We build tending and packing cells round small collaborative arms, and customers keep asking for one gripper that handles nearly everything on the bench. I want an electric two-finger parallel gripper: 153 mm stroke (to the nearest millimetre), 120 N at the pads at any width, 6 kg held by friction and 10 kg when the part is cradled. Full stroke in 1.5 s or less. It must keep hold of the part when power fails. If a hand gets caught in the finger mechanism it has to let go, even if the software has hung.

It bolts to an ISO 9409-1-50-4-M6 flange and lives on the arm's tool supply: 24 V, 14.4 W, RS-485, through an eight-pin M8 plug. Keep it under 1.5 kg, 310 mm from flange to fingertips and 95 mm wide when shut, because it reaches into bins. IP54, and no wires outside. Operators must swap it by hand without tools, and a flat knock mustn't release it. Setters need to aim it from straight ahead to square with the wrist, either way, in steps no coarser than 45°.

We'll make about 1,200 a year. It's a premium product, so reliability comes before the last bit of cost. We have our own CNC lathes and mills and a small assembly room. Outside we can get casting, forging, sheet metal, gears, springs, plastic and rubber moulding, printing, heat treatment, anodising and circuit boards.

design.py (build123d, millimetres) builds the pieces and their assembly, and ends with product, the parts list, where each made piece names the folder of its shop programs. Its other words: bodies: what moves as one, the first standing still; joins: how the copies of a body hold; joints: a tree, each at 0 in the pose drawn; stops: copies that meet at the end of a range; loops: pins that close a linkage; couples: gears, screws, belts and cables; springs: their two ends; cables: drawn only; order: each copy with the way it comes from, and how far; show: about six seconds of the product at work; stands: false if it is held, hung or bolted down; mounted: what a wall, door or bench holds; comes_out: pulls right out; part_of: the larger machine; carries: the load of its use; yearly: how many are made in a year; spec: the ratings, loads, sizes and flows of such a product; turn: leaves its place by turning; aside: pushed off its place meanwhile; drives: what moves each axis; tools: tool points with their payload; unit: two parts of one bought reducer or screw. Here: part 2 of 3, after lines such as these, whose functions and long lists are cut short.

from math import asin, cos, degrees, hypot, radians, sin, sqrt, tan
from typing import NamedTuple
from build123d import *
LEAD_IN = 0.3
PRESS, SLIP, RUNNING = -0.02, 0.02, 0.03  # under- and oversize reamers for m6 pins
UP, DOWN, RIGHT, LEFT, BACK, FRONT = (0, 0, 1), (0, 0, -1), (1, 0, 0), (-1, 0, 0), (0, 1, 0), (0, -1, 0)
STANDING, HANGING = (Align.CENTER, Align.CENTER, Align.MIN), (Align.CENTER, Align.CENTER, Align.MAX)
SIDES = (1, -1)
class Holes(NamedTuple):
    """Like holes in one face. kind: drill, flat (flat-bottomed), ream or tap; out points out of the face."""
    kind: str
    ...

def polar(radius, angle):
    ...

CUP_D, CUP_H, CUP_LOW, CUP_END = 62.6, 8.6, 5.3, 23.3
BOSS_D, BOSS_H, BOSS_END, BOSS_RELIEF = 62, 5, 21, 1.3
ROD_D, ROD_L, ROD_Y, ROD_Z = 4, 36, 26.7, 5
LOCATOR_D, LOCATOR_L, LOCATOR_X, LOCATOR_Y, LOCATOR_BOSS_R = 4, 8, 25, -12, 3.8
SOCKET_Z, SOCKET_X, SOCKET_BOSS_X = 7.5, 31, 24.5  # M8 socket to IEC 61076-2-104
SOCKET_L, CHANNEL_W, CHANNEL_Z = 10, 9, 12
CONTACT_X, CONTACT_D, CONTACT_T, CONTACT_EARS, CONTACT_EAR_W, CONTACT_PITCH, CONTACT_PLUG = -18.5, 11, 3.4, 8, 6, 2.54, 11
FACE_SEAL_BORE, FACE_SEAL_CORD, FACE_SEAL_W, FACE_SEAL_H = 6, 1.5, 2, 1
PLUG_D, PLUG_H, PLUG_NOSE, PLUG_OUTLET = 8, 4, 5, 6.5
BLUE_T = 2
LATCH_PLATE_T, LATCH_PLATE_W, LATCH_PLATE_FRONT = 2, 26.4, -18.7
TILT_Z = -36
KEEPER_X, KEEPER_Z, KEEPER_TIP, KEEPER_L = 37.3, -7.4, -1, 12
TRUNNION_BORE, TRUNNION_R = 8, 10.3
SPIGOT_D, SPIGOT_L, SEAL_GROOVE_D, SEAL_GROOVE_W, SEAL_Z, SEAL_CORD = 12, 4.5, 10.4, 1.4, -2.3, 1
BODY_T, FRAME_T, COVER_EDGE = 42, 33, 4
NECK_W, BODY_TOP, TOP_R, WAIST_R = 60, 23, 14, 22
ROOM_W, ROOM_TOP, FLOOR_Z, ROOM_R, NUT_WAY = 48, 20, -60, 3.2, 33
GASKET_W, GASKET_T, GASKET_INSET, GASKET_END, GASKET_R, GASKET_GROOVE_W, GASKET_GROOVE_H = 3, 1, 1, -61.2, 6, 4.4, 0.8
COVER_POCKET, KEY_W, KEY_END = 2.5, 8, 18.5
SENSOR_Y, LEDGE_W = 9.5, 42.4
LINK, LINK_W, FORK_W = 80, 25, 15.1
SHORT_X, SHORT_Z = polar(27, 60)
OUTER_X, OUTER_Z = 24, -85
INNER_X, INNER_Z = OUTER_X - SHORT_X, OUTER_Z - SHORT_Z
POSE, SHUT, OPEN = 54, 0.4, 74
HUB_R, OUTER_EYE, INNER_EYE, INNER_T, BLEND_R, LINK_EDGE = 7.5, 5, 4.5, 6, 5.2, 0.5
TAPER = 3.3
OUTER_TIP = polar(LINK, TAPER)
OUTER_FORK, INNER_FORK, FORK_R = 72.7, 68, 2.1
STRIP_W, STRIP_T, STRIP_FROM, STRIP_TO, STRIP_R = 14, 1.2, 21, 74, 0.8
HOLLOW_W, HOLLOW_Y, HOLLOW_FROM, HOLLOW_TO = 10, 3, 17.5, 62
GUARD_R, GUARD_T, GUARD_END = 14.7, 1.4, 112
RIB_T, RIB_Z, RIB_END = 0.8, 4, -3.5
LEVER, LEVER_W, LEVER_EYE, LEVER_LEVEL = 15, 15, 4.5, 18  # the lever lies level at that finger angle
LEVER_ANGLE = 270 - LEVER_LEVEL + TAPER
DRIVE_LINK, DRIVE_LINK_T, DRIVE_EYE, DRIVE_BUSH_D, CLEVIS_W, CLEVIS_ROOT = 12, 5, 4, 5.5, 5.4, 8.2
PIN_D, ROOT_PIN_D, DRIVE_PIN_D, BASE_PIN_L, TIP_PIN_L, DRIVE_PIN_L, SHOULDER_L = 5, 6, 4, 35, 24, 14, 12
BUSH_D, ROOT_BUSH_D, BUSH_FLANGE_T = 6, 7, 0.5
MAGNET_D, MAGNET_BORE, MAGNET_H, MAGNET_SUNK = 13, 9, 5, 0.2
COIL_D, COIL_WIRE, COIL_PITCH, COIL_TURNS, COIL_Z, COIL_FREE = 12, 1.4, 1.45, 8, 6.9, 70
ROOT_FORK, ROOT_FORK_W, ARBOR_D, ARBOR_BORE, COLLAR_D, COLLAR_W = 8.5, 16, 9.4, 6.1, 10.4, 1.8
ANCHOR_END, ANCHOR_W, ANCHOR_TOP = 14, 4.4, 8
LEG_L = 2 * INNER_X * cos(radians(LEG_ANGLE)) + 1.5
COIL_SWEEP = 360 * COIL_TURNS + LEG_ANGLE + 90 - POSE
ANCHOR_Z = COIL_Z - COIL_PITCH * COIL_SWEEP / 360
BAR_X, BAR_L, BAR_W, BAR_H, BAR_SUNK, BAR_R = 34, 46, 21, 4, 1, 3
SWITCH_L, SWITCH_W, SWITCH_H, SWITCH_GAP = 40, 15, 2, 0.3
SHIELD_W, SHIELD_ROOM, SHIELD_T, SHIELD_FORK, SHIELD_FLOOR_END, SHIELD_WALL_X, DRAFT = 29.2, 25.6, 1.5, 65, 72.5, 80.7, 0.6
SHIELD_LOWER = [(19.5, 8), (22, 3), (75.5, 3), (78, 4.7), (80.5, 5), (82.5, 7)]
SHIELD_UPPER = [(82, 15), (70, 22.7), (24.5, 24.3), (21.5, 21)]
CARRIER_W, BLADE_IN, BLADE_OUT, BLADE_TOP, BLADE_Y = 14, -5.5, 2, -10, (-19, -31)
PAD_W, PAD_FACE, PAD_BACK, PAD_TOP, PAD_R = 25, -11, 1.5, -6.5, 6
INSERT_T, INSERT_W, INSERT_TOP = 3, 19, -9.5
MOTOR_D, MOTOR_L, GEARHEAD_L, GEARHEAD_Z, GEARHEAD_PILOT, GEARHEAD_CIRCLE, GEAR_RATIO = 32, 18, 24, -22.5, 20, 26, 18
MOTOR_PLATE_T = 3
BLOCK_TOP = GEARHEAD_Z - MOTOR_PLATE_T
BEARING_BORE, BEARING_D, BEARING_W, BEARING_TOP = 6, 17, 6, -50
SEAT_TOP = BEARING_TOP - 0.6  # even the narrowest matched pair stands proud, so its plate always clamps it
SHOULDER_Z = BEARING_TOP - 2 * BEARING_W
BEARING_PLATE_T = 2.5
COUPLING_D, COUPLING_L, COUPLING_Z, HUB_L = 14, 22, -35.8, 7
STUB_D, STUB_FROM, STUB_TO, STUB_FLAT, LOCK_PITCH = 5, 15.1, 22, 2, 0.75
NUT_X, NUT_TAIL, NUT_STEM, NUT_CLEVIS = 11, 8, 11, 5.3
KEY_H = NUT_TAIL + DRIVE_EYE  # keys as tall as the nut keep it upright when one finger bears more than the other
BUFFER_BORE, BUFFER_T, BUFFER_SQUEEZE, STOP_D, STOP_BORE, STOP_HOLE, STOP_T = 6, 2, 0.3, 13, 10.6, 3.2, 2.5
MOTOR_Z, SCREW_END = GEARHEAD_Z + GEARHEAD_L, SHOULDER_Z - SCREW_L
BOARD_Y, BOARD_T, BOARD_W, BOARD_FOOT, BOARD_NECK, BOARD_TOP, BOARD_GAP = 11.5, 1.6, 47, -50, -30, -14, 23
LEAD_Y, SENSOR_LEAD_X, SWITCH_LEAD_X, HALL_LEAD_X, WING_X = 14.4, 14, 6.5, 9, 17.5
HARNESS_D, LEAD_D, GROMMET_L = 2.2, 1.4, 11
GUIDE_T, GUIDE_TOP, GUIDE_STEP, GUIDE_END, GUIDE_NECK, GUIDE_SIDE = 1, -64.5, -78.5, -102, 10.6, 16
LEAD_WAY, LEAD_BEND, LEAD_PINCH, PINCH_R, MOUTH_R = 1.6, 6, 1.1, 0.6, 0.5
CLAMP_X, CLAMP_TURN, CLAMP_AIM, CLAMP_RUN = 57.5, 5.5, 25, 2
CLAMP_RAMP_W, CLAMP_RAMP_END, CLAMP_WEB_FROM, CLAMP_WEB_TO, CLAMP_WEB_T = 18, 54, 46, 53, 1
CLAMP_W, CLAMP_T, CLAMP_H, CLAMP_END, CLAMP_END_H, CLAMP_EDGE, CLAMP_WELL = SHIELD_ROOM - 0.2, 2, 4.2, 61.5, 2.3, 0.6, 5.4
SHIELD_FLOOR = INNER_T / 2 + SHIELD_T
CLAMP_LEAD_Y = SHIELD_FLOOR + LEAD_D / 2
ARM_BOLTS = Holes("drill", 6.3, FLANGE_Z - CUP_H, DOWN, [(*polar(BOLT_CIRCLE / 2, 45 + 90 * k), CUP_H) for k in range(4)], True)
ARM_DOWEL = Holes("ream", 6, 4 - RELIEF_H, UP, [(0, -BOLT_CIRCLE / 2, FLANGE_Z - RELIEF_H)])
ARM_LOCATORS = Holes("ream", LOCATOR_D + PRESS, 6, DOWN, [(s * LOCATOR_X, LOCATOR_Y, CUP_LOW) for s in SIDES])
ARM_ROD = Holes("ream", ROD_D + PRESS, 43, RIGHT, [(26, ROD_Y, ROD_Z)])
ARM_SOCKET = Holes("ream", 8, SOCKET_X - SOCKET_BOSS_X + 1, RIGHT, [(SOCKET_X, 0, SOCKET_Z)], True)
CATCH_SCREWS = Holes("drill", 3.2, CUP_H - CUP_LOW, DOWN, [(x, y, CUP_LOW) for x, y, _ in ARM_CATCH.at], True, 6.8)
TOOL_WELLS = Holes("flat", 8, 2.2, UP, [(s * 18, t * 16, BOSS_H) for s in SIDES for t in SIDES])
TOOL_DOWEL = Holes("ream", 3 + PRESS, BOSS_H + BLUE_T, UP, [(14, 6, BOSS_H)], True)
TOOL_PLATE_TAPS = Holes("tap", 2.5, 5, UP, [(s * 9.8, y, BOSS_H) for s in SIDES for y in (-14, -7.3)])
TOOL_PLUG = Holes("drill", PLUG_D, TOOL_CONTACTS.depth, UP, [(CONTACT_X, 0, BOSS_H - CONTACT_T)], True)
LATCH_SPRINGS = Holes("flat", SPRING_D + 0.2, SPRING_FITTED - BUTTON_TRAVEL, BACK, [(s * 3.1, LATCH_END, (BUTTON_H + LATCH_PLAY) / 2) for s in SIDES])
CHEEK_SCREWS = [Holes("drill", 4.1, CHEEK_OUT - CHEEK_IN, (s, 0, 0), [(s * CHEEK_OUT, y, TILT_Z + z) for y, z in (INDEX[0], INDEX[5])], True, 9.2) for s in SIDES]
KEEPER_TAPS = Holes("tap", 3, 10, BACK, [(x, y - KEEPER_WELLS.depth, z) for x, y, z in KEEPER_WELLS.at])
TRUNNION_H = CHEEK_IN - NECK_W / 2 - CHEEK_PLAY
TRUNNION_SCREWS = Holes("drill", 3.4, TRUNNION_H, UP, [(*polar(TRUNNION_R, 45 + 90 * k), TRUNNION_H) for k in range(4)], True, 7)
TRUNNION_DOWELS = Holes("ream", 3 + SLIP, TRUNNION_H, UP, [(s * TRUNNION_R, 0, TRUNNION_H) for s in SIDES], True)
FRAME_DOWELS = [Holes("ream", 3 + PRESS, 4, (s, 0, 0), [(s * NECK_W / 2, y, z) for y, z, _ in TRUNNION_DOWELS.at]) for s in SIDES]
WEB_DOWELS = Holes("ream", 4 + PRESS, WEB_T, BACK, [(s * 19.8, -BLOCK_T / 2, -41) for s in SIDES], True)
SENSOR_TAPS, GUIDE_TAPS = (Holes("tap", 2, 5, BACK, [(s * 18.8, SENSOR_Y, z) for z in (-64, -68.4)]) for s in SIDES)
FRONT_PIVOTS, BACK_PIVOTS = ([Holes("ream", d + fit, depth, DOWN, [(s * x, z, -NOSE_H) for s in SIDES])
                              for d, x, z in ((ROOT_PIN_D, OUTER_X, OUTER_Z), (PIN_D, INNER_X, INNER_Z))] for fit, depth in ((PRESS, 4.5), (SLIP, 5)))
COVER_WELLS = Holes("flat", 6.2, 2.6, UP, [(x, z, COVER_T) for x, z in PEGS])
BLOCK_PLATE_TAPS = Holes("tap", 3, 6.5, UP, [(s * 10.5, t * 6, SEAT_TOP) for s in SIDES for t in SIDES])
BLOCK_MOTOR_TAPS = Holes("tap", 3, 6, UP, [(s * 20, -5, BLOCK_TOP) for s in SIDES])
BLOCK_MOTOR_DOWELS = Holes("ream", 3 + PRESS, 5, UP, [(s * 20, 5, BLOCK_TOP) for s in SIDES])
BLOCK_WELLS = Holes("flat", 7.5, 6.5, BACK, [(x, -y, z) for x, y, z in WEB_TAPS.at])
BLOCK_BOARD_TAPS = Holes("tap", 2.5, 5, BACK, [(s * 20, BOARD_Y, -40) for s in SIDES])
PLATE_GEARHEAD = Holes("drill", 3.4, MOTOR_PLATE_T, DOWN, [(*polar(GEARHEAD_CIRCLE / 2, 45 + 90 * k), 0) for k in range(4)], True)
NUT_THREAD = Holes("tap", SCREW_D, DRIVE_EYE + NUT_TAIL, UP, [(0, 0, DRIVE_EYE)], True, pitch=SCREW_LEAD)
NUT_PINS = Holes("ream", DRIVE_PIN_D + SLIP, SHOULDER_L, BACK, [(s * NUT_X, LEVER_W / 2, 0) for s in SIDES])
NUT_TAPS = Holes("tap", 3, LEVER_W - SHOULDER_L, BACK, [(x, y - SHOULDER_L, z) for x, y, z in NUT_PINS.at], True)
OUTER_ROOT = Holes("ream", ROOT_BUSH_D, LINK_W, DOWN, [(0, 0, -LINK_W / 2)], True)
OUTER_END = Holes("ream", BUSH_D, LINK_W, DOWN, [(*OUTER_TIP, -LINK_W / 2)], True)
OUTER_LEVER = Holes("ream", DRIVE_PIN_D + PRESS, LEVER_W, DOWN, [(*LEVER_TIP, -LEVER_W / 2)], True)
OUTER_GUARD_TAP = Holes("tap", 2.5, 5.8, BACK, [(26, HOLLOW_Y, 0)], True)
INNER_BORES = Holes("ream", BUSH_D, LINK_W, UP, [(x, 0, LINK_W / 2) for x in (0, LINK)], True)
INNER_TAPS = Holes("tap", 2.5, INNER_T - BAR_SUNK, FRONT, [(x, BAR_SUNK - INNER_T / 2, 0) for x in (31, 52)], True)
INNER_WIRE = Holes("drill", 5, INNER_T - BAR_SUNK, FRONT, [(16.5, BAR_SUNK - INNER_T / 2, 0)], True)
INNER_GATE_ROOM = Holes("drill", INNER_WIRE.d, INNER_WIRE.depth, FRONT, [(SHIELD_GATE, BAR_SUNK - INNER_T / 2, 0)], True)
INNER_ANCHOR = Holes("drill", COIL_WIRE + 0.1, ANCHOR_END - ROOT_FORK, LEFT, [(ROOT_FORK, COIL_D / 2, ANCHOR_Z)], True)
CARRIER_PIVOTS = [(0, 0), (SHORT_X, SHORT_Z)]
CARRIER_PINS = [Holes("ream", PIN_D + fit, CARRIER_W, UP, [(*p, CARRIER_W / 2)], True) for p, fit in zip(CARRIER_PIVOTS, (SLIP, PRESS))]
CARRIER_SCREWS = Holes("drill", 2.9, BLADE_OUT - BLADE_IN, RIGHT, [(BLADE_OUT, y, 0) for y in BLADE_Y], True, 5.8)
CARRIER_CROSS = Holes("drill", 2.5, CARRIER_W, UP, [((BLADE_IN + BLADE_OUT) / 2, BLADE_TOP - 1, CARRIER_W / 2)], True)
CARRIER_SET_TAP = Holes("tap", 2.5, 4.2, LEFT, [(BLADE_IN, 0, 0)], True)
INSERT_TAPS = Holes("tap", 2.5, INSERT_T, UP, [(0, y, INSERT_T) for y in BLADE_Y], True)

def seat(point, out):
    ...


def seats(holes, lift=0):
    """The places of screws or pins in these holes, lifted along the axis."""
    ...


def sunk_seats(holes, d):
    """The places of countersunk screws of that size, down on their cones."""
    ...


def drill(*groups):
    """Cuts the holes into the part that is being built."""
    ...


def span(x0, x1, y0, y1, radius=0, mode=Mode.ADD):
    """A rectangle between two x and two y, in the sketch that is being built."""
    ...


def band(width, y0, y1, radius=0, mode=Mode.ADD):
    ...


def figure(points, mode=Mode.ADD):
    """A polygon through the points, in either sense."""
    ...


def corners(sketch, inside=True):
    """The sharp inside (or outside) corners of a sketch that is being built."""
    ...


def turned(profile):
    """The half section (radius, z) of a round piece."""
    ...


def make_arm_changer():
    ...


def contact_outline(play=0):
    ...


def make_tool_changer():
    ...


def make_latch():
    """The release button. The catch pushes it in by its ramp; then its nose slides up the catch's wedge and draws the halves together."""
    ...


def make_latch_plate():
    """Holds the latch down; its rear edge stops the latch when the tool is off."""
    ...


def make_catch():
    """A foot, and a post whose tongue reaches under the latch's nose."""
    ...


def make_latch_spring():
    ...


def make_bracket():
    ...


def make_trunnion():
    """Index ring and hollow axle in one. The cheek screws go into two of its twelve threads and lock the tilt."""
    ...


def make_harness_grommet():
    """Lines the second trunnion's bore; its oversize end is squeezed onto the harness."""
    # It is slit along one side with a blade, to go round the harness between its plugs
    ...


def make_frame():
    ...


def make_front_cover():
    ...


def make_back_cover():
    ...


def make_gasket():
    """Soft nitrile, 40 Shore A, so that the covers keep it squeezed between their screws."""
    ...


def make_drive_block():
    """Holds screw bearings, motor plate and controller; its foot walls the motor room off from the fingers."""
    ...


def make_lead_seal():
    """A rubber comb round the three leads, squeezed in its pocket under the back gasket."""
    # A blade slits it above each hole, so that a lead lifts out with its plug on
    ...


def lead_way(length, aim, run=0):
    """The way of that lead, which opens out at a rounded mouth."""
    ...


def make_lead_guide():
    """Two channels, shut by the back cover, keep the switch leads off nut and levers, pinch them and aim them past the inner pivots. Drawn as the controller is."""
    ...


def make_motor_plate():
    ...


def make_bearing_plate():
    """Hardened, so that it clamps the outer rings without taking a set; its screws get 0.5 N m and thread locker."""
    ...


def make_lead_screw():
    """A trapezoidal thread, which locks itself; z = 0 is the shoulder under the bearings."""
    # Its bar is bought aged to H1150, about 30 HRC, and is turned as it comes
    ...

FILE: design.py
STOP_RIM = STOP_T + BUFFER_T - BUFFER_SQUEEZE


def make_stop_washer():
    """A cup round the buffer; the nut lands on its rim before the fingers meet the frame."""
    with BuildPart() as washer:
        revolve(turned([(0, 0), (STOP_D / 2, 0), (STOP_D / 2, STOP_RIM), (STOP_BORE / 2, STOP_RIM), (STOP_BORE / 2, STOP_T), (0, STOP_T)]), Axis.Z)
        Hole(STOP_HOLE / 2)
    return washer.part


def make_drive_nut():
    """Nut and crosshead in one; z = 0 is the height of its pins."""
    with BuildPart() as nut:
        with BuildSketch(Plane.XZ) as outline:
            SlotCenterToCenter(2 * NUT_X, 2 * DRIVE_EYE)
            band(NUT_STEM, -NUT_TAIL, 0)
            fillet(corners(outline), 3.2)
        extrude(amount=LEVER_W / 2, both=True)
        with Locations((0, 0, -NUT_TAIL)):
            Box(KEY_W, 2 * KEY_END, KEY_H, align=STANDING)
        with BuildSketch(Plane.XY.offset(-NUT_TAIL)):
            for s in SIDES:
                span(s * NUT_CLEVIS, s * NUT_WAY, -CLEVIS_W / 2, CLEVIS_W / 2)
        extrude(amount=NUT_TAIL + DRIVE_EYE, mode=Mode.SUBTRACT)
        drill(NUT_THREAD, NUT_PINS, NUT_TAPS)
    return nut.part


def make_drive_link():
    with BuildPart() as link:
        with BuildSketch():
            with Locations((DRIVE_LINK / 2, 0)):
                SlotCenterToCenter(DRIVE_LINK, 2 * DRIVE_EYE)
            with Locations((0, 0), (DRIVE_LINK, 0)):
                Circle(DRIVE_BUSH_D / 2, mode=Mode.SUBTRACT)
        extrude(amount=DRIVE_LINK_T / 2, both=True)
    return link.part


# Fingers: x runs along a link from its root, y outward, z along the pins

def make_outer_link():
    with BuildPart() as link:
        with BuildSketch() as outline:
            Circle(HUB_R)
            figure([(0, -4.8), (OUTER_TIP[0], 2.1), (OUTER_TIP[0], HUB_R), (0, HUB_R)])
            with Locations(OUTER_TIP):
                Circle(OUTER_EYE)
            fillet(corners(outline), BLEND_R)
        extrude(amount=LINK_W / 2, both=True)
        chamfer([e for e in link.edges() if abs(e.center().Z) > 1], LINK_EDGE)
        with BuildPart():
            with BuildSketch(Plane.XY.rotated((0, 0, LEVER_ANGLE))) as lever:
                Circle(HUB_R)
                with Locations((LEVER, 0)):
                    Circle(LEVER_EYE)
                x, y = polar(LEVER_EYE, 84)
                root = y + (LEVER + x) * x / y
                figure([(0, -root), (LEVER + x, -y), (LEVER + x, y), (0, root)])
                fillet(corners(lever), BLEND_R)
            extrude(amount=LEVER_W / 2, both=True)
            with BuildSketch():
                Circle(2 * LEVER)
                Circle(CLEVIS_ROOT, mode=Mode.SUBTRACT)
            extrude(amount=CLEVIS_W / 2, both=True, mode=Mode.SUBTRACT)
        back = Plane.XZ.offset(-HUB_R)
        with BuildSketch(back):
            span(OUTER_FORK, 2 * LINK, -FORK_W / 2, FORK_W / 2, FORK_R)
        extrude(amount=2 * HUB_R, both=True, mode=Mode.SUBTRACT)
        with BuildSketch(back.offset(STRIP_T)):
            span(-HUB_R, LINK, -STRIP_W / 2, STRIP_W / 2)
        extrude(amount=-HUB_R, mode=Mode.SUBTRACT)
        with BuildSketch(back):
            span(HOLLOW_FROM, HOLLOW_TO, -HOLLOW_W / 2, HOLLOW_W / 2, FORK_R)
        extrude(amount=HUB_R - HOLLOW_Y, mode=Mode.SUBTRACT)
        # The magnet's groove leaves a spigot, which seats the bush and its flange
        with BuildSketch(Plane.XY.offset(-LINK_W / 2)):
            Circle(MAGNET_D / 2 + 0.05)
            Circle(MAGNET_BORE / 2 - 0.05, mode=Mode.SUBTRACT)
        extrude(amount=MAGNET_H + MAGNET_SUNK, mode=Mode.SUBTRACT)
        drill(OUTER_ROOT, OUTER_END, OUTER_LEVER, OUTER_GUARD_TAP)
    return link.part


def make_inner_link():
    with BuildPart() as link:
        with BuildSketch() as outline:
            span(0, LINK, -INNER_T / 2, INNER_T / 2)
            with Locations((0, 0), (LINK, 0)):
                Circle(INNER_EYE)
            fillet(corners(outline), BLEND_R)
        extrude(amount=LINK_W / 2, both=True)
        chamfer([e for e in link.edges() if abs(e.center().Z) > 1], LINK_EDGE)
        with BuildSketch(Plane.XY.offset(ANCHOR_Z)) as anchor:
            span(ROOT_FORK - FORK_R, ANCHOR_END, 0, ANCHOR_TOP)
            span(ANCHOR_END, BAR_X, 0, INNER_T / 2)
            fillet(corners(anchor), 3.2)
        extrude(amount=ANCHOR_W / 2, both=True)
        with BuildSketch(Plane.XZ):
            span(INNER_FORK, 2 * LINK, -FORK_W / 2, FORK_W / 2, FORK_R)
            span(-LINK, ROOT_FORK, -ROOT_FORK_W / 2, ROOT_FORK_W / 2, FORK_R)
        extrude(amount=ANCHOR_TOP, both=True, mode=Mode.SUBTRACT)
        with BuildSketch(Plane.XZ.offset(INNER_T / 2)):
            with Locations((BAR_X, 0)):
                RectangleRounded(BAR_L + 0.2, BAR_W + 0.2, BAR_R + 0.1)
        extrude(amount=-BAR_SUNK, mode=Mode.SUBTRACT)
        drill(INNER_BORES, INNER_TAPS, INNER_WIRE, INNER_GATE_ROOM, INNER_ANCHOR)
    return link.part


LEG_WAY = Vector(polar(1, COIL_SWEEP))
COIL_START = Vector(*polar(COIL_D / 2, 90 + COIL_SWEEP), COIL_Z)
LEG_TIP, ANCHOR_TIP = COIL_START - LEG_WAY * LEG_L, Vector(ANCHOR_END, COIL_D / 2, ANCHOR_Z)


def make_finger_spring():
    """Presses the finger open, with 105 N mm when open and 265 when shut, so thread and pivots always bear on their gripping side.

    One leg lies in the link's anchor, the other under the collar of the other finger's arbor.
    """
    with BuildPart() as spring:
        with BuildLine() as wire:
            Line(ANCHOR_TIP, (0, COIL_D / 2, ANCHOR_Z))
            arcs = 2 * COIL_TURNS + 1
            for k in range(arcs):
                start = Plane((0, 0, ANCHOR_Z + k * (COIL_Z - ANCHOR_Z) / arcs), polar(1, 90 + k * COIL_SWEEP / arcs), UP)
                add(start * Edge.make_helix(COIL_PITCH, (COIL_Z - ANCHOR_Z) / arcs, COIL_D / 2))
            Line(COIL_START, LEG_TIP)
        with BuildSketch(Plane(ANCHOR_TIP, z_dir=LEFT)):
            Circle(COIL_WIRE / 2)
        sweep(path=wire.line)
    return spring.part


ARBOR_END = ROOT_FORK_W / 2 - 0.1
ARBOR_OUTSIDE = [(ARBOR_D / 2 - LEAD_IN, ARBOR_END), (ARBOR_D / 2, ARBOR_END - LEAD_IN), (ARBOR_D / 2, COLLAR_W - ARBOR_END),
                 (COLLAR_D / 2, COLLAR_W - ARBOR_END), (COLLAR_D / 2, -ARBOR_END)]


def make_spring_arbor():
    """Carries the finger spring; it hangs on the ends of the link's two bushes."""
    with BuildPart() as arbor:
        revolve(turned([(0, ARBOR_END), *ARBOR_OUTSIDE, (0, -ARBOR_END)]), Axis.Z)
        Hole(ARBOR_BORE / 2)
    return arbor.part


def make_carrier():
    """The origin is the inner link's pin; x points outward, y toward the wrist."""
    with BuildPart() as carrier:
        tip = BLADE_Y[1] - CARRIER_W / 2
        with BuildSketch() as outline:
            figure([(BLADE_IN, tip), (BLADE_OUT, tip), (BLADE_OUT, BLADE_TOP), (16, 22), (10, SHORT_Z), (4, 11.5), (BLADE_IN, 1.8)])
            with Locations((SHORT_X, SHORT_Z)):
                Circle(OUTER_EYE)
            fillet(corners(outline), 3.2)
        extrude(amount=CARRIER_W / 2, both=True)
        with BuildSketch(Plane.YZ):
            span(tip, BLADE_Y[1], -CARRIER_W, CARRIER_W)
            with Locations((BLADE_Y[1], 0)):
                Circle(CARRIER_W / 2, mode=Mode.SUBTRACT)
        extrude(amount=CARRIER_W, both=True, mode=Mode.SUBTRACT)
        drill(*CARRIER_PINS, CARRIER_SCREWS, CARRIER_CROSS, CARRIER_SET_TAP)
    return carrier.part


def tongue(width, top):
    """The round-ended outline that blade, insert and pad share."""
    with BuildSketch() as outline:
        band(width, BLADE_Y[1], top)
        with Locations((0, BLADE_Y[1])):
            Circle(width / 2)
    return outline.sketch


def insert_outline():
    with BuildSketch() as outline:
        add(tongue(INSERT_W, INSERT_TOP))
        fillet(outline.vertices().group_by(Axis.Y)[-1], 2)
    return outline.sketch


def make_pad_insert():
    with BuildPart() as insert:
        extrude(insert_outline(), INSERT_T)
        drill(INSERT_TAPS)
    return insert.part


INSERT_X = BLADE_IN - INSERT_T


def make_pad():
    """Rubber moulded over the insert, which lies on z = 0; it wraps round the blade."""
    with BuildPart() as pad:
        extrude(Plane.XY.offset(PAD_FACE - INSERT_X) * tongue(PAD_W, PAD_TOP), PAD_BACK - PAD_FACE)
        fillet([e for e in pad.edges().group_by(Axis.Z)[-1] if e.center().Y < PAD_TOP - 1], PAD_R)
        fillet(pad.edges().group_by(Axis.Z)[0], 0.8)
        extrude(insert_outline(), INSERT_T, mode=Mode.SUBTRACT)
        extrude(Plane.XY.offset(INSERT_T) * tongue(CARRIER_W, 0), CARRIER_W, mode=Mode.SUBTRACT)
    return pad.part


def drafted(width, lean):
    """A section across the shield, width wide at its floor, whose sides lean out by that angle."""
    with BuildSketch(Plane.YZ) as section:
        more = 30 * tan(radians(lean))
        figure([(0, -width / 2), (30, -width / 2 - more), (30, width / 2 + more), (0, width / 2)])
    return section.sketch


def make_shield():
    """A trough on the inner link; the outer link sinks into it as the finger closes."""
    with BuildPart() as shield:
        with BuildSketch() as outline:
            figure(SHIELD_LOWER + SHIELD_UPPER)
            fillet([v for v in outline.vertices() if v.Y > 10], 4)
        extrude(amount=SHIELD_W, both=True)
        extrude(drafted(SHIELD_W, -DRAFT), 2 * LINK, mode=Mode.INTERSECT)
        with BuildPart(mode=Mode.SUBTRACT) as room:
            with BuildSketch():
                figure([(0, SHIELD_FLOOR), (SHIELD_FLOOR_END, SHIELD_FLOOR), (SHIELD_FLOOR_END + 0.5, 0), (SHIELD_WALL_X, 0), (SHIELD_WALL_X + 0.4, 30), (0, 30)])
            extrude(amount=SHIELD_W, both=True)
            extrude(drafted(SHIELD_ROOM, DRAFT), 2 * LINK, mode=Mode.INTERSECT)
            fillet([e for e in room.edges() if abs(e.center().Z) > 1 and 1 < e.center().Y < 20 and e.center().X > 1], 0.7)
        extrude(Pos(SHIELD_FORK, 0, 0) * drafted(FORK_W, DRAFT), LINK, mode=Mode.SUBTRACT)
        drill(Holes("drill", 2.8, 2 * INNER_T, FRONT, INNER_TAPS.at))
    return shield.part

def make_lead_clamp():
    """Lies under the shield's screws, turns the switch lead back and pinches it on the shield's floor. Its two sides are alike, so it fits both fingers."""
    floor, core, ramp = Plane((0, SHIELD_FLOOR, 0), RIGHT, BACK), CLAMP_TURN - LEAD_WAY / 2, CLAMP_RAMP_W / 2
    near, far = (x for x, _, _ in INNER_TAPS.at)
    with BuildPart() as clamp:
        # The head centres between the shield's walls, and slopes away under the carrier of the shut finger
        with BuildSketch():
            figure([(far, SHIELD_FLOOR), (CLAMP_END, SHIELD_FLOOR), (CLAMP_END, SHIELD_FLOOR + CLAMP_END_H), (far, SHIELD_FLOOR + CLAMP_H)])
        extrude(amount=CLAMP_W / 2, both=True)
        chamfer(clamp.edges().filter_by(Axis.X), CLAMP_EDGE)
        with BuildSketch(floor):
            with Locations((CLAMP_X, 0)):
                Circle(core + LEAD_WAY)
                Circle(core, mode=Mode.SUBTRACT)
            span(near, CLAMP_X, -CLAMP_W, CLAMP_W, mode=Mode.SUBTRACT)
        extrude(amount=(LEAD_D + LEAD_WAY) / 2, mode=Mode.SUBTRACT)
        # The two ramps are open to the side, so the lead is laid in with its plug on
        with BuildSketch(*[Plane((CLAMP_X, CLAMP_LEAD_Y, z), BACK, DOWN) for z in (ramp, -core)]):
            add(lead_way(LEAD_WAY, CLAMP_AIM, CLAMP_RUN))
            span(-LEAD_WAY, LEAD_WAY / 2, CLAMP_RAMP_END - CLAMP_X, 0)
            band(2 * LEAD_WAY, 0, LEAD_WAY, mode=Mode.SUBTRACT)
        extrude(amount=ramp - core, mode=Mode.SUBTRACT)
        with BuildSketch(floor):
            span(near, CLAMP_X, -CLAMP_W, CLAMP_W)
            span(near, CLAMP_X, -ramp, ramp, mode=Mode.SUBTRACT)
        extrude(amount=CLAMP_H, mode=Mode.SUBTRACT)
        with BuildSketch(floor):
            figure([(CLAMP_WEB_FROM, core), (CLAMP_WEB_TO, ramp), (CLAMP_WEB_TO, -ramp), (CLAMP_WEB_FROM, -core)])
        extrude(amount=CLAMP_WEB_T)
        with Locations((CLAMP_X, SHIELD_FLOOR + LEAD_PINCH + PINCH_R, 0)):
            Cylinder(PINCH_R, CLAMP_RAMP_W)
        with BuildSketch(floor):
            with Locations(((near + far) / 2, 0)):
                SlotCenterToCenter(far - near, 2 * core)
        extrude(amount=CLAMP_T)
        drill(Holes("flat", CLAMP_WELL, CLAMP_H - CLAMP_T, BACK, [(far, SHIELD_FLOOR + CLAMP_H, 0)]), Holes("drill", 2.9, 2 * INNER_T, FRONT, INNER_TAPS.at))
    return clamp.part


GUARD_FLOOR, GUARD_TAB_END = HUB_R - STRIP_T, 30


def make_root_guard():
    """An arc about the outer pivot, which covers the gap over the link's hub as the finger closes."""
    with BuildPart() as guard:
        with BuildSketch():
            Circle(GUARD_R)
            Circle(GUARD_R - GUARD_T, mode=Mode.SUBTRACT)
            span(polar(GUARD_R, GUARD_END)[0], GUARD_R, HUB_R, GUARD_R, mode=Mode.INTERSECT)
        extrude(amount=LINK_W / 2, both=True)
        with BuildSketch():
            span(sqrt((GUARD_R - GUARD_T) ** 2 - HUB_R ** 2), STRIP_FROM - 0.2, GUARD_FLOOR, HUB_R)
        extrude(amount=STRIP_W / 2 - 0.1, both=True)
        with BuildSketch():
            figure([(19.2, GUARD_FLOOR), (19.4, HOLLOW_Y), (GUARD_TAB_END, HOLLOW_Y), (GUARD_TAB_END, HOLLOW_Y + GUARD_T),
                    (STRIP_FROM, HOLLOW_Y + GUARD_T), (STRIP_FROM - 0.2, GUARD_FLOOR)])
        extrude(amount=HOLLOW_W / 2 - 0.2, both=True)
        # Two ribs stand the arc on the link's hub
        for s in SIDES:
            with BuildPart():
                with BuildSketch():
                    Circle(GUARD_R - GUARD_T + 0.3)
                    span(RIB_END, GUARD_R, GUARD_FLOOR, GUARD_R, mode=Mode.INTERSECT)
                extrude(amount=LINK_W, both=True)
                extrude(Pos(0, 0, s * RIB_Z) * drafted(RIB_T, DRAFT), GUARD_R, both=True, mode=Mode.INTERSECT)
        drill(Holes("drill", 2.8, GUARD_T, FRONT, OUTER_GUARD_TAP.at))
    return guard.part


def make_back_strip():
    with BuildPart() as strip:
        with BuildSketch():
            span(STRIP_FROM, STRIP_TO, 0.2 - STRIP_W / 2, STRIP_W / 2 - 0.2, STRIP_R)
        extrude(amount=STRIP_T)
    return strip.part


def make_switch_bar():
    """The soft bar on the inner link, which presses the safety switch when something gets between the links."""
    with BuildPart() as bar:
        with BuildSketch():
            RectangleRounded(BAR_L, BAR_W, BAR_R)
        extrude(amount=BAR_H)
        fillet(bar.edges().group_by(Axis.Z)[-1], 2)
        with BuildSketch():
            RectangleRounded(SWITCH_L + 1, SWITCH_W + 1, 1.5)
        extrude(amount=SWITCH_H + SWITCH_GAP, mode=Mode.SUBTRACT)
    return bar.part


# Controller: its x is the gripper's -X, its y the height from the tilt axis

def make_controller():
    with BuildPart() as board:
        with BuildSketch() as outline:
            band(BOARD_W, BOARD_FOOT, BOARD_TOP)
            band(BOARD_GAP, BOARD_NECK, BOARD_TOP, mode=Mode.SUBTRACT)
            fillet(outline.vertices(), 1)
            with Locations(*[(x, z) for x, _, z in BLOCK_BOARD_TAPS.at]):
                Circle(1.35, mode=Mode.SUBTRACT)
        extrude(amount=BOARD_T)
    return board.part


# Bought parts

def tube(d, bore, length):
    with BuildPart() as part:
        Cylinder(d / 2, length, align=STANDING)
        Hole(bore / 2)
    return part.part


def socket_screw(d, length, head, key, key_depth):
    """head: the half section from the shank's top round to the head's top face."""
    with BuildPart() as screw:
        top = head[-1][1]
        revolve(turned([(0, -length), (0.38 * d, -length), (d / 2, 0.12 * d - length), *head, (0, top)]), Axis.Z)
        with BuildSketch(Plane.XY.offset(top)):
            RegularPolygon(key / 2, 6, major_radius=False)
        extrude(amount=-key_depth, mode=Mode.SUBTRACT)
    return screw.part


def make_cap_screw(d, length):  # ISO 4762
    r, key = {2: (1.9, 1.5), 2.5: (2.25, 2), 3: (2.75, 2.5), 4: (3.5, 3)}[d]
    return socket_screw(d, length, [(d / 2, 0), (r, 0), (r, 0.9 * d), (r - 0.1 * d, d)], key, 0.55 * d)


def make_button_screw(d, length):  # ISO 7380
    r, h, key = {2.5: (2.35, 1.4, 1.5), 3: (2.85, 1.65, 2), 4: (3.8, 2.2, 2.5), 6: (5.25, 3.3, 4)}[d]
    with BuildPart() as screw:
        with BuildSketch(Plane.XZ):
            with BuildLine():
                Polyline((0.45 * r, h), (0, h), (0, -length), (0.38 * d, -length), (d / 2, 0.12 * d - length), (d / 2, 0), (r, 0), (r, 0.15 * h))
                RadiusArc((r, 0.15 * h), (0.45 * r, h), -1.15 * r)
            make_face()
        revolve(axis=Axis.Z)
        with BuildSketch(Plane.XY.offset(h)):
            RegularPolygon(key / 2, 6, major_radius=False)
        extrude(amount=-0.6 * h, mode=Mode.SUBTRACT)
    return screw.part


def make_sunk_screw(d, length):  # ISO 10642
    return socket_screw(d, length, [(d / 2, -0.62 * d), (1.12 * d, 0)], {2: 1.3, 2.5: 1.5, 3: 2, 4: 2.5}[d], 0.44 * d)


def make_set_screw(d, length):  # ISO 4026
    return socket_screw(d, length, [(d / 2, 0)], d / 2, 0.39 * length)


def make_shoulder_screw():
    r = DRIVE_PIN_D / 2
    return socket_screw(3, SHOULDER_L + 4, [(1.5, -SHOULDER_L), (r, -SHOULDER_L), (r, 0), (3.5, 0), (3.5, 1.3)], 2, 1.2)


def make_pin(d, length):  # ISO 2338
    with BuildPart() as pin:
        Cylinder(d / 2, length, align=STANDING)
        chamfer(pin.edges().filter_by(GeomType.CIRCLE), d / 10)
    return pin.part


def make_bush(bore, d, flange, length):
    """The flange stands on z = 0, the sleeve hangs below it."""
    with BuildPart() as bush:
        Cylinder(d / 2, length, align=HANGING)
        chamfer(bush.edges().sort_by(Axis.Z)[0], LEAD_IN)
        Cylinder(flange / 2, BUSH_FLANGE_T, align=STANDING)
        Hole((bore + RUNNING) / 2)
    return bush.part


def make_bearing_ring(d, bore):
    with BuildPart() as ring:
        add(tube(d, bore, BEARING_W))
        chamfer(ring.edges().filter_by(GeomType.CIRCLE), 0.3)
    return ring.part


def make_bearing_outer():
    """The outer ring with the seals that it carries."""
    with BuildPart() as ring:
        add(make_bearing_ring(BEARING_D, 13.6))
        with Locations((0, 0, 0.4), (0, 0, BEARING_W - 0.9)):
            add(tube(14, 9.5, 0.5))
    return ring.part


def make_locknut():  # ISO 4035 M6 x 0.75
    with BuildPart() as nut:
        with BuildSketch():
            RegularPolygon(5, 6, major_radius=False)
        extrude(amount=3)
        revolve(turned([(3, 0), (5, 0), (5.8, 0.65), (5.8, 2.35), (5, 3), (3, 3)]), Axis.Z, mode=Mode.INTERSECT)
    return nut.part


def make_o_ring(bore, cord):
    with BuildPart() as ring:
        Torus((bore + cord) / 2, cord / 2)
    return ring.part


def make_core_plug():  # DIN 443
    with BuildPart() as plug:
        r = TRUNNION_BORE / 2 + 0.04
        revolve(turned([(0, 0), (r - 0.5, 0), (r, 0.5), (r, 3), (r - 0.5, 3), (r - 0.5, 0.7), (r - 0.7, 0.5), (0, 0.5)]), Axis.Z)
    return plug.part


def make_motor_stator():
    """Case, winding and Hall board of the flat motor, with the block where its leads leave."""
    with BuildPart() as stator:
        r = MOTOR_D / 2
        revolve(turned([(2.02, 0), (r, 0), (r, MOTOR_L - 1.5), (r - 1.5, MOTOR_L), (0, MOTOR_L), (0, MOTOR_L - 1.5), (r - 1, MOTOR_L - 1.5),
                        (r - 1, 3), (11.5, 3), (11.5, 14), (2.02, 14)]), Axis.Z)
        with BuildSketch():
            span(-HALL_LEAD_X - 2, WING_X + 2, 9, 15.9, 1)
            Circle(r - 0.5, mode=Mode.SUBTRACT)
        extrude(amount=2.5)
    return stator.part


def make_motor_rotor():
    """Magnet bell, shaft and sun gear."""
    with BuildPart() as rotor:
        revolve(turned([(0, -9), (2, -9), (2, 14.1), (12, 14.1), (12, 4), (14.5, 4), (14.5, 15.5), (2, 15.5), (2, MOTOR_L - 1.6), (0, MOTOR_L - 1.6)]), Axis.Z)
    return rotor.part


GEARHEAD_TAPS = Holes("drill", 3, 4, DOWN, PLATE_GEARHEAD.at)


def make_gearhead_case():
    with BuildPart() as case:
        r, pilot = MOTOR_D / 2, GEARHEAD_PILOT / 2 - 0.01
        revolve(turned([(3.02, -2), (pilot - LEAD_IN, -2), (pilot, LEAD_IN - 2), (pilot, 0), (r, 0), (r, GEARHEAD_L), (2.5, GEARHEAD_L), (2.5, GEARHEAD_L - 3),
                        (13, GEARHEAD_L - 3), (13, 8), (3.02, 8)]), Axis.Z)
        drill(GEARHEAD_TAPS)
    return case.part


def make_gearhead_output():
    """Both planet stages and the output shaft with its flat."""
    with BuildPart() as output:
        end = COUPLING_Z + COUPLING_L / 2 - HUB_L + 0.1 - GEARHEAD_Z
        revolve(turned([(0, end), (3, end), (3, 8.1), (12.5, 8.1), (12.5, GEARHEAD_L - 3.1), (2.3, GEARHEAD_L - 3.1), (2.3, 16), (0, 16)]), Axis.Z)
        with BuildSketch(Plane.XY.offset(end)):
            band(6, 2.5, 4)
        extrude(amount=HUB_L, mode=Mode.SUBTRACT)
    return output.part


def make_coupling_hub(bore, jaws):
    """z = 0 is its outer face; the set screw comes from +Y."""
    with BuildPart() as hub:
        add(tube(COUPLING_D, bore, HUB_L))
        with BuildSketch(Plane.XY.offset(HUB_L)):
            for angle in (jaws, jaws + 180):
                figure([polar(3.5, angle - 25), polar(10, angle - 25), polar(10, angle + 25), polar(3.5, angle + 25)])
            Circle(COUPLING_D / 2, mode=Mode.INTERSECT)
        extrude(amount=COUPLING_L - 2 * HUB_L - 0.5)
        drill(Holes("drill", 3, COUPLING_D / 2, BACK, [(0, COUPLING_D / 2, HUB_L / 2)]))
    return hub.part


def make_coupling_spider():
    with BuildPart() as spider:
        with BuildSketch():
            Circle(COUPLING_D / 2)
            for angle in range(0, 360, 90):
                figure([polar(3.5, angle - 25), polar(10, angle - 25), polar(10, angle + 25), polar(3.5, angle + 25)], Mode.SUBTRACT)
        extrude(amount=COUPLING_L / 2 - HUB_L, both=True)
    return spider.part


def make_m8_socket():
    """Pressed in up to its collar; its back is potted round its lead."""
    with BuildPart() as socket:
        r = ARM_SOCKET.d / 2 + 0.04
        revolve(turned([(0, -SOCKET_L), (2.5, -SOCKET_L), (3, -6), (r - LEAD_IN, -6), (r, LEAD_IN - 6), (r, 0), (4.9, 0), (4.9, 3.8), (3.6, 3.8), (3.6, 0.5),
                        (2.8, 0.5), (2.8, 3), (0, 3)]), Axis.Z)
        with Locations((0, 0, 3), *[(*polar(1.8, 90 + 48 * k), 3) for k in range(-3, 4)]):
            Cylinder(0.4, 4, align=HANGING, mode=Mode.SUBTRACT)
        with Locations((0, -2.8, 3)):
            Box(0.8, 1.4, 2.5, align=HANGING, mode=Mode.SUBTRACT)
    return socket.part


CONTACT_SCREWS = Holes("drill", 2.2, CONTACT_T, UP, [(0, s * CONTACT_EARS, CONTACT_T) for s in SIDES], sink=4.5)
CONTACT_GAP = CUP_H - BOSS_H - CONTACT_T


def make_spring_contacts():
    """Four pins inside a face seal; on its back stands a socket with the changer lead's plug in it."""
    with BuildPart() as contacts:
        extrude(contact_outline(), CONTACT_T)
        with BuildSketch(Plane.XY.offset(CONTACT_T)):
            Circle(FACE_SEAL_BORE / 2 + FACE_SEAL_W)
            Circle(FACE_SEAL_BORE / 2 + 0.08, mode=Mode.SUBTRACT)
        extrude(amount=-FACE_SEAL_H, mode=Mode.SUBTRACT)
        with GridLocations(CONTACT_PITCH, CONTACT_PITCH, 2, 2):
            Cylinder(0.5, CONTACT_T + CONTACT_GAP, align=STANDING)
        with BuildSketch():
            span(-3.5, CONTACT_PLUG, -3.25, 3.25, 1)
        extrude(amount=-3.2)
        drill(CONTACT_SCREWS)
    return contacts.part


def plug_nose(play=0):
    with BuildSketch() as nose:
        Circle(PLUG_NOSE / 2 + play)
        band(PLUG_D, 1.5 + play, PLUG_D, mode=Mode.SUBTRACT)
    return nose.sketch


def make_contact_block():
    """A plain face on top, and a keyed socket below."""
    with BuildPart() as block:
        extrude(contact_outline(), CONTACT_T)
        Cylinder(PLUG_D / 2 - 0.1, TOOL_PLUG.depth, align=HANGING)
        extrude(Plane.XY.offset(-TOOL_PLUG.depth) * plug_nose(0.02), PLUG_NOSE, mode=Mode.SUBTRACT)
        drill(CONTACT_SCREWS)
    return block.part


def make_harness_plug():
    with BuildPart() as plug:
        with BuildSketch():
            Circle(PLUG_D / 2)
            span(-PLUG_OUTLET, 0, -PLUG_D / 2, PLUG_D / 2)
        extrude(amount=-PLUG_H)
        extrude(plug_nose(), PLUG_NOSE)
        chamfer(plug.faces().sort_by(Axis.Z)[-1].edges(), LEAD_IN)
    return plug.part


def make_angle_sensor():
    """Drawn as the controller is: a small board, with the chip beside the ring magnet."""
    with BuildPart() as sensor:
        with BuildSketch():
            span(-20.9, -11, -61.8, -78, 1.6)
            with Locations(*[(-x, z) for x, _, z in SENSOR_TAPS.at]):
                Circle(1.1, mode=Mode.SUBTRACT)
        extrude(amount=1)
        with Locations((-18.5, -76, 1)):
            Box(3, 3, 0.9, align=STANDING)
        with Locations((-SENSOR_LEAD_X, -73.5, 1)):
            Box(4.5, 3, 2.8, align=STANDING)
    return sensor.part


def make_safety_switch():
    with BuildPart() as switch:
        with BuildSketch():
            RectangleRounded(SWITCH_L, SWITCH_W, 1.5)
        extrude(amount=SWITCH_H)
    return switch.part


def make_board_socket(width, depth, height):
    """A keyed side-entry socket with its plug in it; the mouth is at y = 0 and faces +y."""
    with BuildPart() as socket:
        with BuildSketch():
            band(width, -depth, 0)
        extrude(amount=height)
        with BuildSketch(Plane.XY.offset(0.3)):
            band(width - 1.2, 0, 1.5)
        extrude(amount=height - 0.5)
    return socket.part


# Places

def nut_height(angle):
    """Height of the nut's pins from the tilt axis, with the fingers at that angle."""
    x, z = polar(LEVER, 180 + angle - LEVER_LEVEL)
    return OUTER_Z + z + sqrt(DRIVE_LINK ** 2 - (OUTER_X + x - NUT_X) ** 2)


FACE_HEIGHT = PAD_W / 2 - BLADE_Y[1] + LINK * cos(radians(POSE)) - INNER_Z - TILT_Z
FACE = Pos(0, 0, FACE_HEIGHT) * Rot(0, 0, -90)
BODY = FACE * Pos(0, 0, TILT_Z)
HALVES = [BODY, BODY * Rot(0, 0, 180)]
FLAT = [half * Plane.XZ.location for half in HALVES]
WALLS = [half * Plane.YZ.offset(NECK_W / 2).location for half in HALVES]
COVERS = [flat * Pos(0, 0, FRAME_T / 2) for flat in FLAT]
OUTERS = [flat * Pos(OUTER_X, OUTER_Z) * Rot(0, 0, POSE - 90 - TAPER) for flat in FLAT]
INNERS = [flat * Pos(INNER_X, INNER_Z) * Rot(0, 0, POSE - 90) for flat in FLAT]
CARRIERS = [flat * Pos(INNER_X, INNER_Z) * Pos(*polar(LINK, POSE - 90)) for flat in FLAT]
PADS = [carrier * Pos(INSERT_X, 0, 0) * Rot(0, 90, 0) for carrier in CARRIERS]
BARS = [inner * Pos(BAR_X, BAR_SUNK - INNER_T / 2) * Rot(90, 0, 0) for inner in INNERS]
NUT_Z = nut_height(POSE)
NUT_PIN, LEVER_PIN = Vector(NUT_X, NUT_Z), Vector(OUTER_X, OUTER_Z) + Vector(polar(LEVER, 180 + POSE - LEVER_LEVEL))
DRIVE_LINKS = [flat * Plane(NUT_PIN, x_dir=LEVER_PIN - NUT_PIN, z_dir=UP).location for flat in FLAT]
PINS, TARGET = FACE * Pos(CONTACT_X, 0, CUP_H) * Rot(180, 0, 0), FACE * Pos(CONTACT_X, 0, BOSS_H - CONTACT_T)
BOARD = FLAT[1] * Pos(0, 0, BOARD_Y)
ON_BOARD = BOARD * Pos(0, 0, BOARD_T)
LOCKS = [FACE * place for holes in CHEEK_SCREWS for place in sunk_seats(holes, 4)]
FLIPS = [Rot(0, 0, 0), Rot(180, 0, 0)]


def copies(piece, frames, places):
    """The piece at each of the places in each of the frames."""
    return [frame * place * piece for frame in frames for place in places]


HERE = [Location()]

if __name__ == "__main__":
    assembly = Compound(children=[
        FACE * make_arm_changer(),  # Arm changer-1
        *copies(make_button_screw(6, 12), [FACE], seats(ARM_BOLTS)),  # Flange screw
        *copies(make_pin(6, 8), [FACE], seats(ARM_DOWEL, -ARM_DOWEL.depth)),  # Flange dowel
        *copies(make_pin(ROD_D, ROD_L), [FACE], seats(ARM_ROD, -ARM_ROD.depth)),  # Changer rod
        *copies(make_pin(LOCATOR_D, LOCATOR_L), [FACE], seats(ARM_LOCATORS, -ARM_LOCATORS.depth)),  # Locating pin
        FACE * make_catch(),  # Catch-1
        *copies(make_sunk_screw(3, 8), [FACE], sunk_seats(CATCH_SCREWS, 3)),  # Catch screw
        FACE * Plane((SOCKET_X, 0, SOCKET_Z), UP, RIGHT).location * make_m8_socket(),  # M8 socket-1
        PINS * make_spring_contacts(),  # Spring contacts-1
        PINS * Pos(0, 0, CONTACT_T + (CONTACT_GAP - FACE_SEAL_H) / 2) * make_o_ring(FACE_SEAL_BORE, FACE_SEAL_CORD),  # Contact seal-1
        *copies(make_sunk_screw(2, 6), [PINS, TARGET], sunk_seats(CONTACT_SCREWS, 2)),  # Contact screw
        FACE * make_tool_changer(),  # Tool changer-1
        TARGET * make_contact_block(),  # Contact block-1
        FACE * Pos(CONTACT_X, 0, -BLUE_T) * make_harness_plug(),  # Harness plug-1
        FACE * make_latch(),  # Latch-1
        *copies(make_latch_spring(), [FACE], seats(LATCH_SPRINGS, -LATCH_SPRINGS.depth)),  # Latch spring
        FACE * Pos(0, 0, BOSS_H) * make_latch_plate(),  # Latch plate-1
        *copies(make_button_screw(2.5, 6), [FACE], seats(TOOL_PLATE_TAPS, LATCH_PLATE_T)),  # Latch plate screw
        *copies(make_pin(3, 10), [FACE], seats(TOOL_DOWEL, -10.5)),  # Bracket dowel
        FACE * make_bracket(),  # Bracket-1
        *copies(make_button_screw(4, 10), [FACE], seats(TOOL_WELLS, -TOOL_WELLS.depth)),  # Bracket screw
        *copies(make_sunk_screw(4, 10), LOCKS, HERE),  # Cheek screw
        *copies(make_set_screw(3, KEEPER_L), [FACE], [seat((x, KEEPER_TIP + KEEPER_L, z), BACK) for x, _, z in KEEPER_TAPS.at]),  # Keeper screw
        *copies(make_trunnion(), WALLS, HERE),  # Trunnion
        *copies(make_o_ring((SEAL_GROOVE_D + SPIGOT_D) / 2 - SEAL_CORD, SEAL_CORD), WALLS, [Pos(0, 0, SEAL_Z)]),  # O-ring
        WALLS[0] * Pos(0, 0, -SPIGOT_L) * make_core_plug(),  # Core plug-1
        WALLS[1] * Pos(0, 0, -SPIGOT_L) * make_harness_grommet(),  # Harness grommet-1
        *copies(make_sunk_screw(3, 10), WALLS, sunk_seats(TRUNNION_SCREWS, 3)),  # Trunnion screw
        *copies(make_pin(3, 8), WALLS, seats(TRUNNION_DOWELS, -TRUNNION_H - FRAME_DOWELS[0].depth)),  # Trunnion dowel
        BODY * make_frame(),  # Frame-1
        COVERS[0] * make_front_cover(),  # Front cover-1
        COVERS[1] * make_back_cover(),  # Back cover-1
        *copies(make_gasket(), COVERS, [Pos(0, 0, -GASKET_GROOVE_H)]),  # Gasket
        *copies(tube(6, 3.2, 0.5), COVERS[1:], seats(COVER_WELLS, -COVER_WELLS.depth)),  # Sealing washer
        *copies(make_button_screw(3, 35), COVERS[1:], seats(COVER_WELLS, 0.5 - COVER_WELLS.depth)),  # Cover screw
        *copies(make_pin(ROOT_PIN_D, BASE_PIN_L), COVERS[:1], seats(FRONT_PIVOTS[0], -FRONT_PIVOTS[0].depth)),  # Outer pivot pin
        *copies(make_pin(PIN_D, BASE_PIN_L), COVERS[:1], seats(FRONT_PIVOTS[1], -FRONT_PIVOTS[1].depth)),  # Inner pivot pin
        BODY * make_drive_block(),  # Drive block-1
        *copies(make_cap_screw(4, 20), [BODY], seats(BLOCK_WELLS, -BLOCK_WELLS.depth)),  # Block screw
        *copies(make_pin(4, 10), [BODY], seats(WEB_DOWELS, -5.2)),  # Block dowel
        *copies(make_bearing_outer(), [BODY], [Pos(0, 0, SHOULDER_Z + k * BEARING_W) for k in range(2)]),  # Bearing outer ring
        *copies(make_bearing_ring(9.4, BEARING_BORE), [BODY], [Pos(0, 0, SHOULDER_Z + k * BEARING_W) for k in range(2)]),  # Bearing inner ring
        BODY * Pos(0, 0, BEARING_TOP) * make_bearing_plate(),  # Bearing plate-1
        *copies(make_button_screw(3, 8), [BODY], seats(BLOCK_PLATE_TAPS, BEARING_TOP - SEAT_TOP + BEARING_PLATE_T)),  # Bearing plate screw
        BODY * Pos(0, 0, SHOULDER_Z) * make_lead_screw(),  # Lead screw-1
        BODY * Pos(0, 0, BEARING_TOP) * make_locknut(),  # Locknut-1
        BODY * Pos(0, 0, SCREW_END + BUFFER_T / 2) * make_o_ring(BUFFER_BORE, BUFFER_T),  # Buffer-1
        BODY * Pos(0, 0, SCREW_END - STOP_T) * make_stop_washer(),  # Stop washer-1
        BODY * seat((0, 0, SCREW_END - STOP_T), DOWN) * make_cap_screw(3, 8),  # Stop screw-1
        BODY * Pos(0, 0, COUPLING_Z - COUPLING_L / 2) * make_coupling_hub(STUB_D, 0),  # Lower coupling hub-1
        BODY * Pos(0, 0, COUPLING_Z) * make_coupling_spider(),  # Coupling spider-1
        BODY * Pos(0, 0, COUPLING_Z + COUPLING_L / 2) * Rot(0, 180, 0) * make_coupling_hub(6, 90),  # Upper coupling hub-1
        *copies(make_set_screw(3, 4), [BODY], [seat((0, y + 4, COUPLING_Z + s * (COUPLING_L - HUB_L) / 2), BACK) for y, s in ((STUB_FLAT, -1), (2.5, 1))]),  # Hub set screw
        BODY * Pos(0, 0, BLOCK_TOP) * make_motor_plate(),  # Motor plate-1
        *copies(make_cap_screw(3, 8), [BODY], seats(BLOCK_MOTOR_TAPS, MOTOR_PLATE_T)),  # Motor plate screw
        *copies(make_pin(3, 8), [BODY], seats(BLOCK_MOTOR_DOWELS, -BLOCK_MOTOR_DOWELS.depth)),  # Motor plate dowel
        *copies(make_button_screw(3, 6), [BODY * Pos(0, 0, BLOCK_TOP)], seats(PLATE_GEARHEAD)),  # Gearhead screw
        BODY * Pos(0, 0, GEARHEAD_Z) * make_gearhead_case(),  # Gearhead case-1
        BODY * Pos(0, 0, GEARHEAD_Z) * make_gearhead_output(),  # Gearhead output-1
        BODY * Pos(0, 0, MOTOR_Z) * make_motor_stator(),  # Motor stator-1
        BODY * Pos(0, 0, MOTOR_Z) * make_motor_rotor(),  # Motor rotor-1
        BODY * Pos(0, 0, NUT_Z) * make_drive_nut(),  # Drive nut-1
        *copies(make_drive_link(), DRIVE_LINKS, HERE),  # Drive link
        *copies(tube(DRIVE_BUSH_D, DRIVE_PIN_D + RUNNING, DRIVE_LINK_T), DRIVE_LINKS, [Pos(x, 0, -DRIVE_LINK_T / 2) for x in (0, DRIVE_LINK)]),  # Drive bush
        *copies(make_pin(DRIVE_PIN_D, DRIVE_PIN_L), DRIVE_LINKS, [Pos(DRIVE_LINK, 0, -DRIVE_PIN_L / 2)]),  # Drive pin
        *copies(make_shoulder_screw(), [BODY * Pos(0, 0, NUT_Z)], seats(NUT_PINS)),  # Shoulder screw
        *copies(make_outer_link(), OUTERS, HERE),  # Outer link
        *copies(make_inner_link(), INNERS, HERE),  # Inner link
        *copies(make_carrier(), CARRIERS, HERE),  # Carrier
        *copies(make_bush(ROOT_PIN_D, ROOT_BUSH_D, 11, 9.5), OUTERS, [flip * Pos(0, 0, LINK_W / 2) for flip in FLIPS]),  # Root bush
        *copies(make_bush(PIN_D, BUSH_D, 10, 5.5), INNERS, [flip * Pos(0, 0, LINK_W / 2) for flip in FLIPS]),  # Inner bush
        *copies(make_spring_arbor(), INNERS, HERE),  # Spring arbor
        *copies(make_finger_spring(), INNERS, HERE),  # Finger spring
        *copies(make_bush(PIN_D, BUSH_D, 10, 4.5), CARRIERS, [Pos(x, y) * flip * Pos(0, 0, -FORK_W / 2) for x, y in CARRIER_PIVOTS for flip in FLIPS]),  # Bush
        *copies(make_pin(PIN_D, TIP_PIN_L), CARRIERS, [Pos(x, y, -TIP_PIN_L / 2) for x, y in CARRIER_PIVOTS]),  # Carrier pin
        *copies(make_set_screw(2.5, 3), CARRIERS, [seat((-PIN_D / 2 - 3, 0, 0), LEFT)]),  # Carrier set screw
        *copies(make_pad(), PADS, HERE),  # Pad

        *copies(make_pad_insert(), PADS, HERE),  # Pad insert
        *copies(make_sunk_screw(2.5, 10), CARRIERS, seats(CARRIER_SCREWS, -0.1)),  # Pad screw
        *copies(make_shield(), INNERS, HERE),  # Shield
        *copies(make_lead_clamp(), INNERS, HERE),  # Lead clamp
        *copies(make_button_screw(2.5, 8), INNERS, [seat((x, SHIELD_FLOOR + CLAMP_T, 0), BACK) for x, _, _ in INNER_TAPS.at]),  # Shield screw
        *copies(make_root_guard(), OUTERS, HERE),  # Root guard
        *copies(make_button_screw(2.5, 6), OUTERS, seats(OUTER_GUARD_TAP, GUARD_T)),  # Guard screw
        *copies(make_back_strip(), OUTERS, [Pos(0, HUB_R) * Rot(90, 0, 0)]),  # Back strip
        *copies(make_switch_bar(), BARS, HERE),  # Switch bar
        *copies(make_safety_switch(), BARS, HERE),  # Safety switch
        *copies(tube(INNER_WIRE.d + 0.1, INNER_WIRE.d - 1, INNER_WIRE.depth), INNERS, seats(INNER_WIRE, -INNER_WIRE.depth)),  # Lead grommet
        OUTERS[0] * Pos(0, 0, MAGNET_SUNK - LINK_W / 2) * tube(MAGNET_D, MAGNET_BORE, MAGNET_H),  # Ring magnet-1
        FLAT[1] * Pos(0, 0, SENSOR_Y) * make_angle_sensor(),  # Angle sensor-1
        *copies(make_cap_screw(2, 5), [BODY], seats(SENSOR_TAPS, 1)),  # Sensor screw
        FLAT[1] * Pos(0, 0, SENSOR_Y) * make_lead_guide(),  # Lead guide-1
        *copies(make_cap_screw(2, 5), [BODY], seats(GUIDE_TAPS, GUIDE_T)),  # Guide screw
        BODY * make_lead_seal(),  # Lead seal-1
        BOARD * make_controller(),  # Controller-1
        *copies(make_cap_screw(2.5, 6), [BODY], seats(BLOCK_BOARD_TAPS, BOARD_T)),  # Board screw
        ON_BOARD * Pos(WING_X, BOARD_TOP) * make_board_socket(6.6, 5, 1.6),  # Supply socket-1
        ON_BOARD * Pos(-WING_X, BOARD_TOP) * make_board_socket(10.8, 7.5, 2),  # Motor socket-1
        ON_BOARD * Pos(HALL_LEAD_X, BOARD_NECK) * make_board_socket(7, 4.8, 2.9),  # Hall socket-1
        ON_BOARD * Pos(-SENSOR_LEAD_X, BOARD_FOOT) * Rot(0, 0, 180) * make_board_socket(7, 4.8, 2.9),  # Sensor socket-1
        *copies(make_board_socket(4, 4.8, 2.9), [ON_BOARD], [Pos(-s * SWITCH_LEAD_X, BOARD_FOOT) * Rot(0, 0, 180) for s in SIDES]),  # Switch socket
    ])


def at(frame, x=0, y=0, z=0):
    return [round(v, 4) for v in (frame * Pos(x, y, z)).position]


def way(frame, direction):
    return [round(v, 6) for v in ((frame * Pos(*direction)).position - frame.position).normalized()]


def named(name, *numbers):
    return [f"{name}-{n}" for n in numbers]


def every(name, count):
    return named(name, *range(1, count + 1))


def made(folder, material, finish, **more):
    return {"folder": folder, "material": material, "finish": finish, **more}


def unit(name, material, finish, grams, **more):
    return {"bought": name, "material": material, "finish": finish, "grams": grams, **more}


def stainless(name):
    return {"bought": name, "finish": "stainless steel"}


def hardened(size):
    return {"bought": f"ISO2338 {size}", "material": "stainless steel 420", "finish": "stainless steel"}  # hardened to ISO 8734, whose sizes are the same


def thread(male, d, pitch, start, end):
    return {"male": male, "d": d, "pitch": pitch, "from": list(start), "to": list(end)}


def put(names, direction, travel=30, frame=BODY):
    return {"put": [names] if isinstance(names, str) else names, "from": way(frame, direction), "travel": travel}


def hinge(name, on, moves, frame, direction=UP, **more):
    return {"name": name, "type": "hinge", "on": on, "moves": moves, "at": at(frame), "axis": way(frame, direction), **more}


def cable(d, *points):
    """points: (body, frame, place, direction)."""
    return {"d": d, "finish": "black rubber", "through": [[body, at(frame, *place), way(frame, direction)] for body, frame, place, direction in points]}


def pair(n):
    return 2 * n - 1, 2 * n


def finger_steps(n):
    """Finger n, built aside with its spring and its drive link."""
    outer, inner, carrier = OUTERS[n - 1], INNERS[n - 1], CARRIERS[n - 1]
    into_fork = lambda bush, link, s: {"put": [f"Bush-{bush}"], "path": [[6 * v for v in way(link, (0, 0, s))], [15 * v for v in way(link, RIGHT)]]}
    return [
        {"group": f"drive link {n}", "steps": [{"put": [f"Drive link-{n}"]}, put(named("Drive bush", *pair(n)), BACK, 10)]},
        {"group": f"outer link {n}", "steps": [
            {"put": [f"Outer link-{n}"]}, *[put("Ring magnet-1", DOWN, 10, outer)] * (n == 1),
            put(f"Root bush-{2 * n - 1}", UP, 15, outer), put(f"Root bush-{2 * n}", DOWN, 15, outer), into_fork(4 * n - 1, outer, 1), into_fork(4 * n, outer, -1),
            put(f"@drive link {n}", LEFT, 20, DRIVE_LINKS[n - 1]), put(f"Drive pin-{n}", BACK),
            put(f"Root guard-{n}", BACK, 20, outer), put(f"Guard screw-{n}", BACK, 20, outer), put(f"Back strip-{n}", BACK, 20, outer)]},
        # The pad leaves its mould with the insert in it
        {"group": f"pad {n}", "steps": [{"put": [f"Pad insert-{n}"]}, put(f"Pad-{n}", LEFT, 20, carrier)]},
        {"group": f"spring {n}", "steps": [{"put": [f"Spring arbor-{n}"]}, put(f"Finger spring-{n}", UP, 20, inner)]},
        {"group": f"finger {n}", "steps": [
            {"put": [f"Inner link-{n}"]}, put(f"@spring {n}", LEFT, 25, inner),
            put(f"Inner bush-{2 * n - 1}", UP, 15, inner), put(f"Inner bush-{2 * n}", DOWN, 15, inner), into_fork(4 * n - 3, inner, 1), into_fork(4 * n - 2, inner, -1),
            put(f"Lead grommet-{n}", FRONT, 15, inner), put(f"Safety switch-{n}", FRONT, 15, inner), put(f"Switch bar-{n}", FRONT, 15, inner),
            put(f"Shield-{n}", BACK, 30, inner), put(f"Lead clamp-{n}", BACK, 30, inner), put(named("Shield screw", *pair(n)), BACK, 35, inner),
            put(f"Carrier-{n}", RIGHT, 40, inner), put(f"Carrier pin-{2 * n - 1}", UP, 35, inner), put(f"Carrier set screw-{n}", LEFT, 10, carrier),
            put(f"@outer link {n}", BACK, 50, inner), put(f"Carrier pin-{2 * n}", UP, 35, inner),
            put(f"@pad {n}", LEFT, 20, carrier), put(named("Pad screw", *pair(n)), RIGHT, 20, carrier)]},
    ]
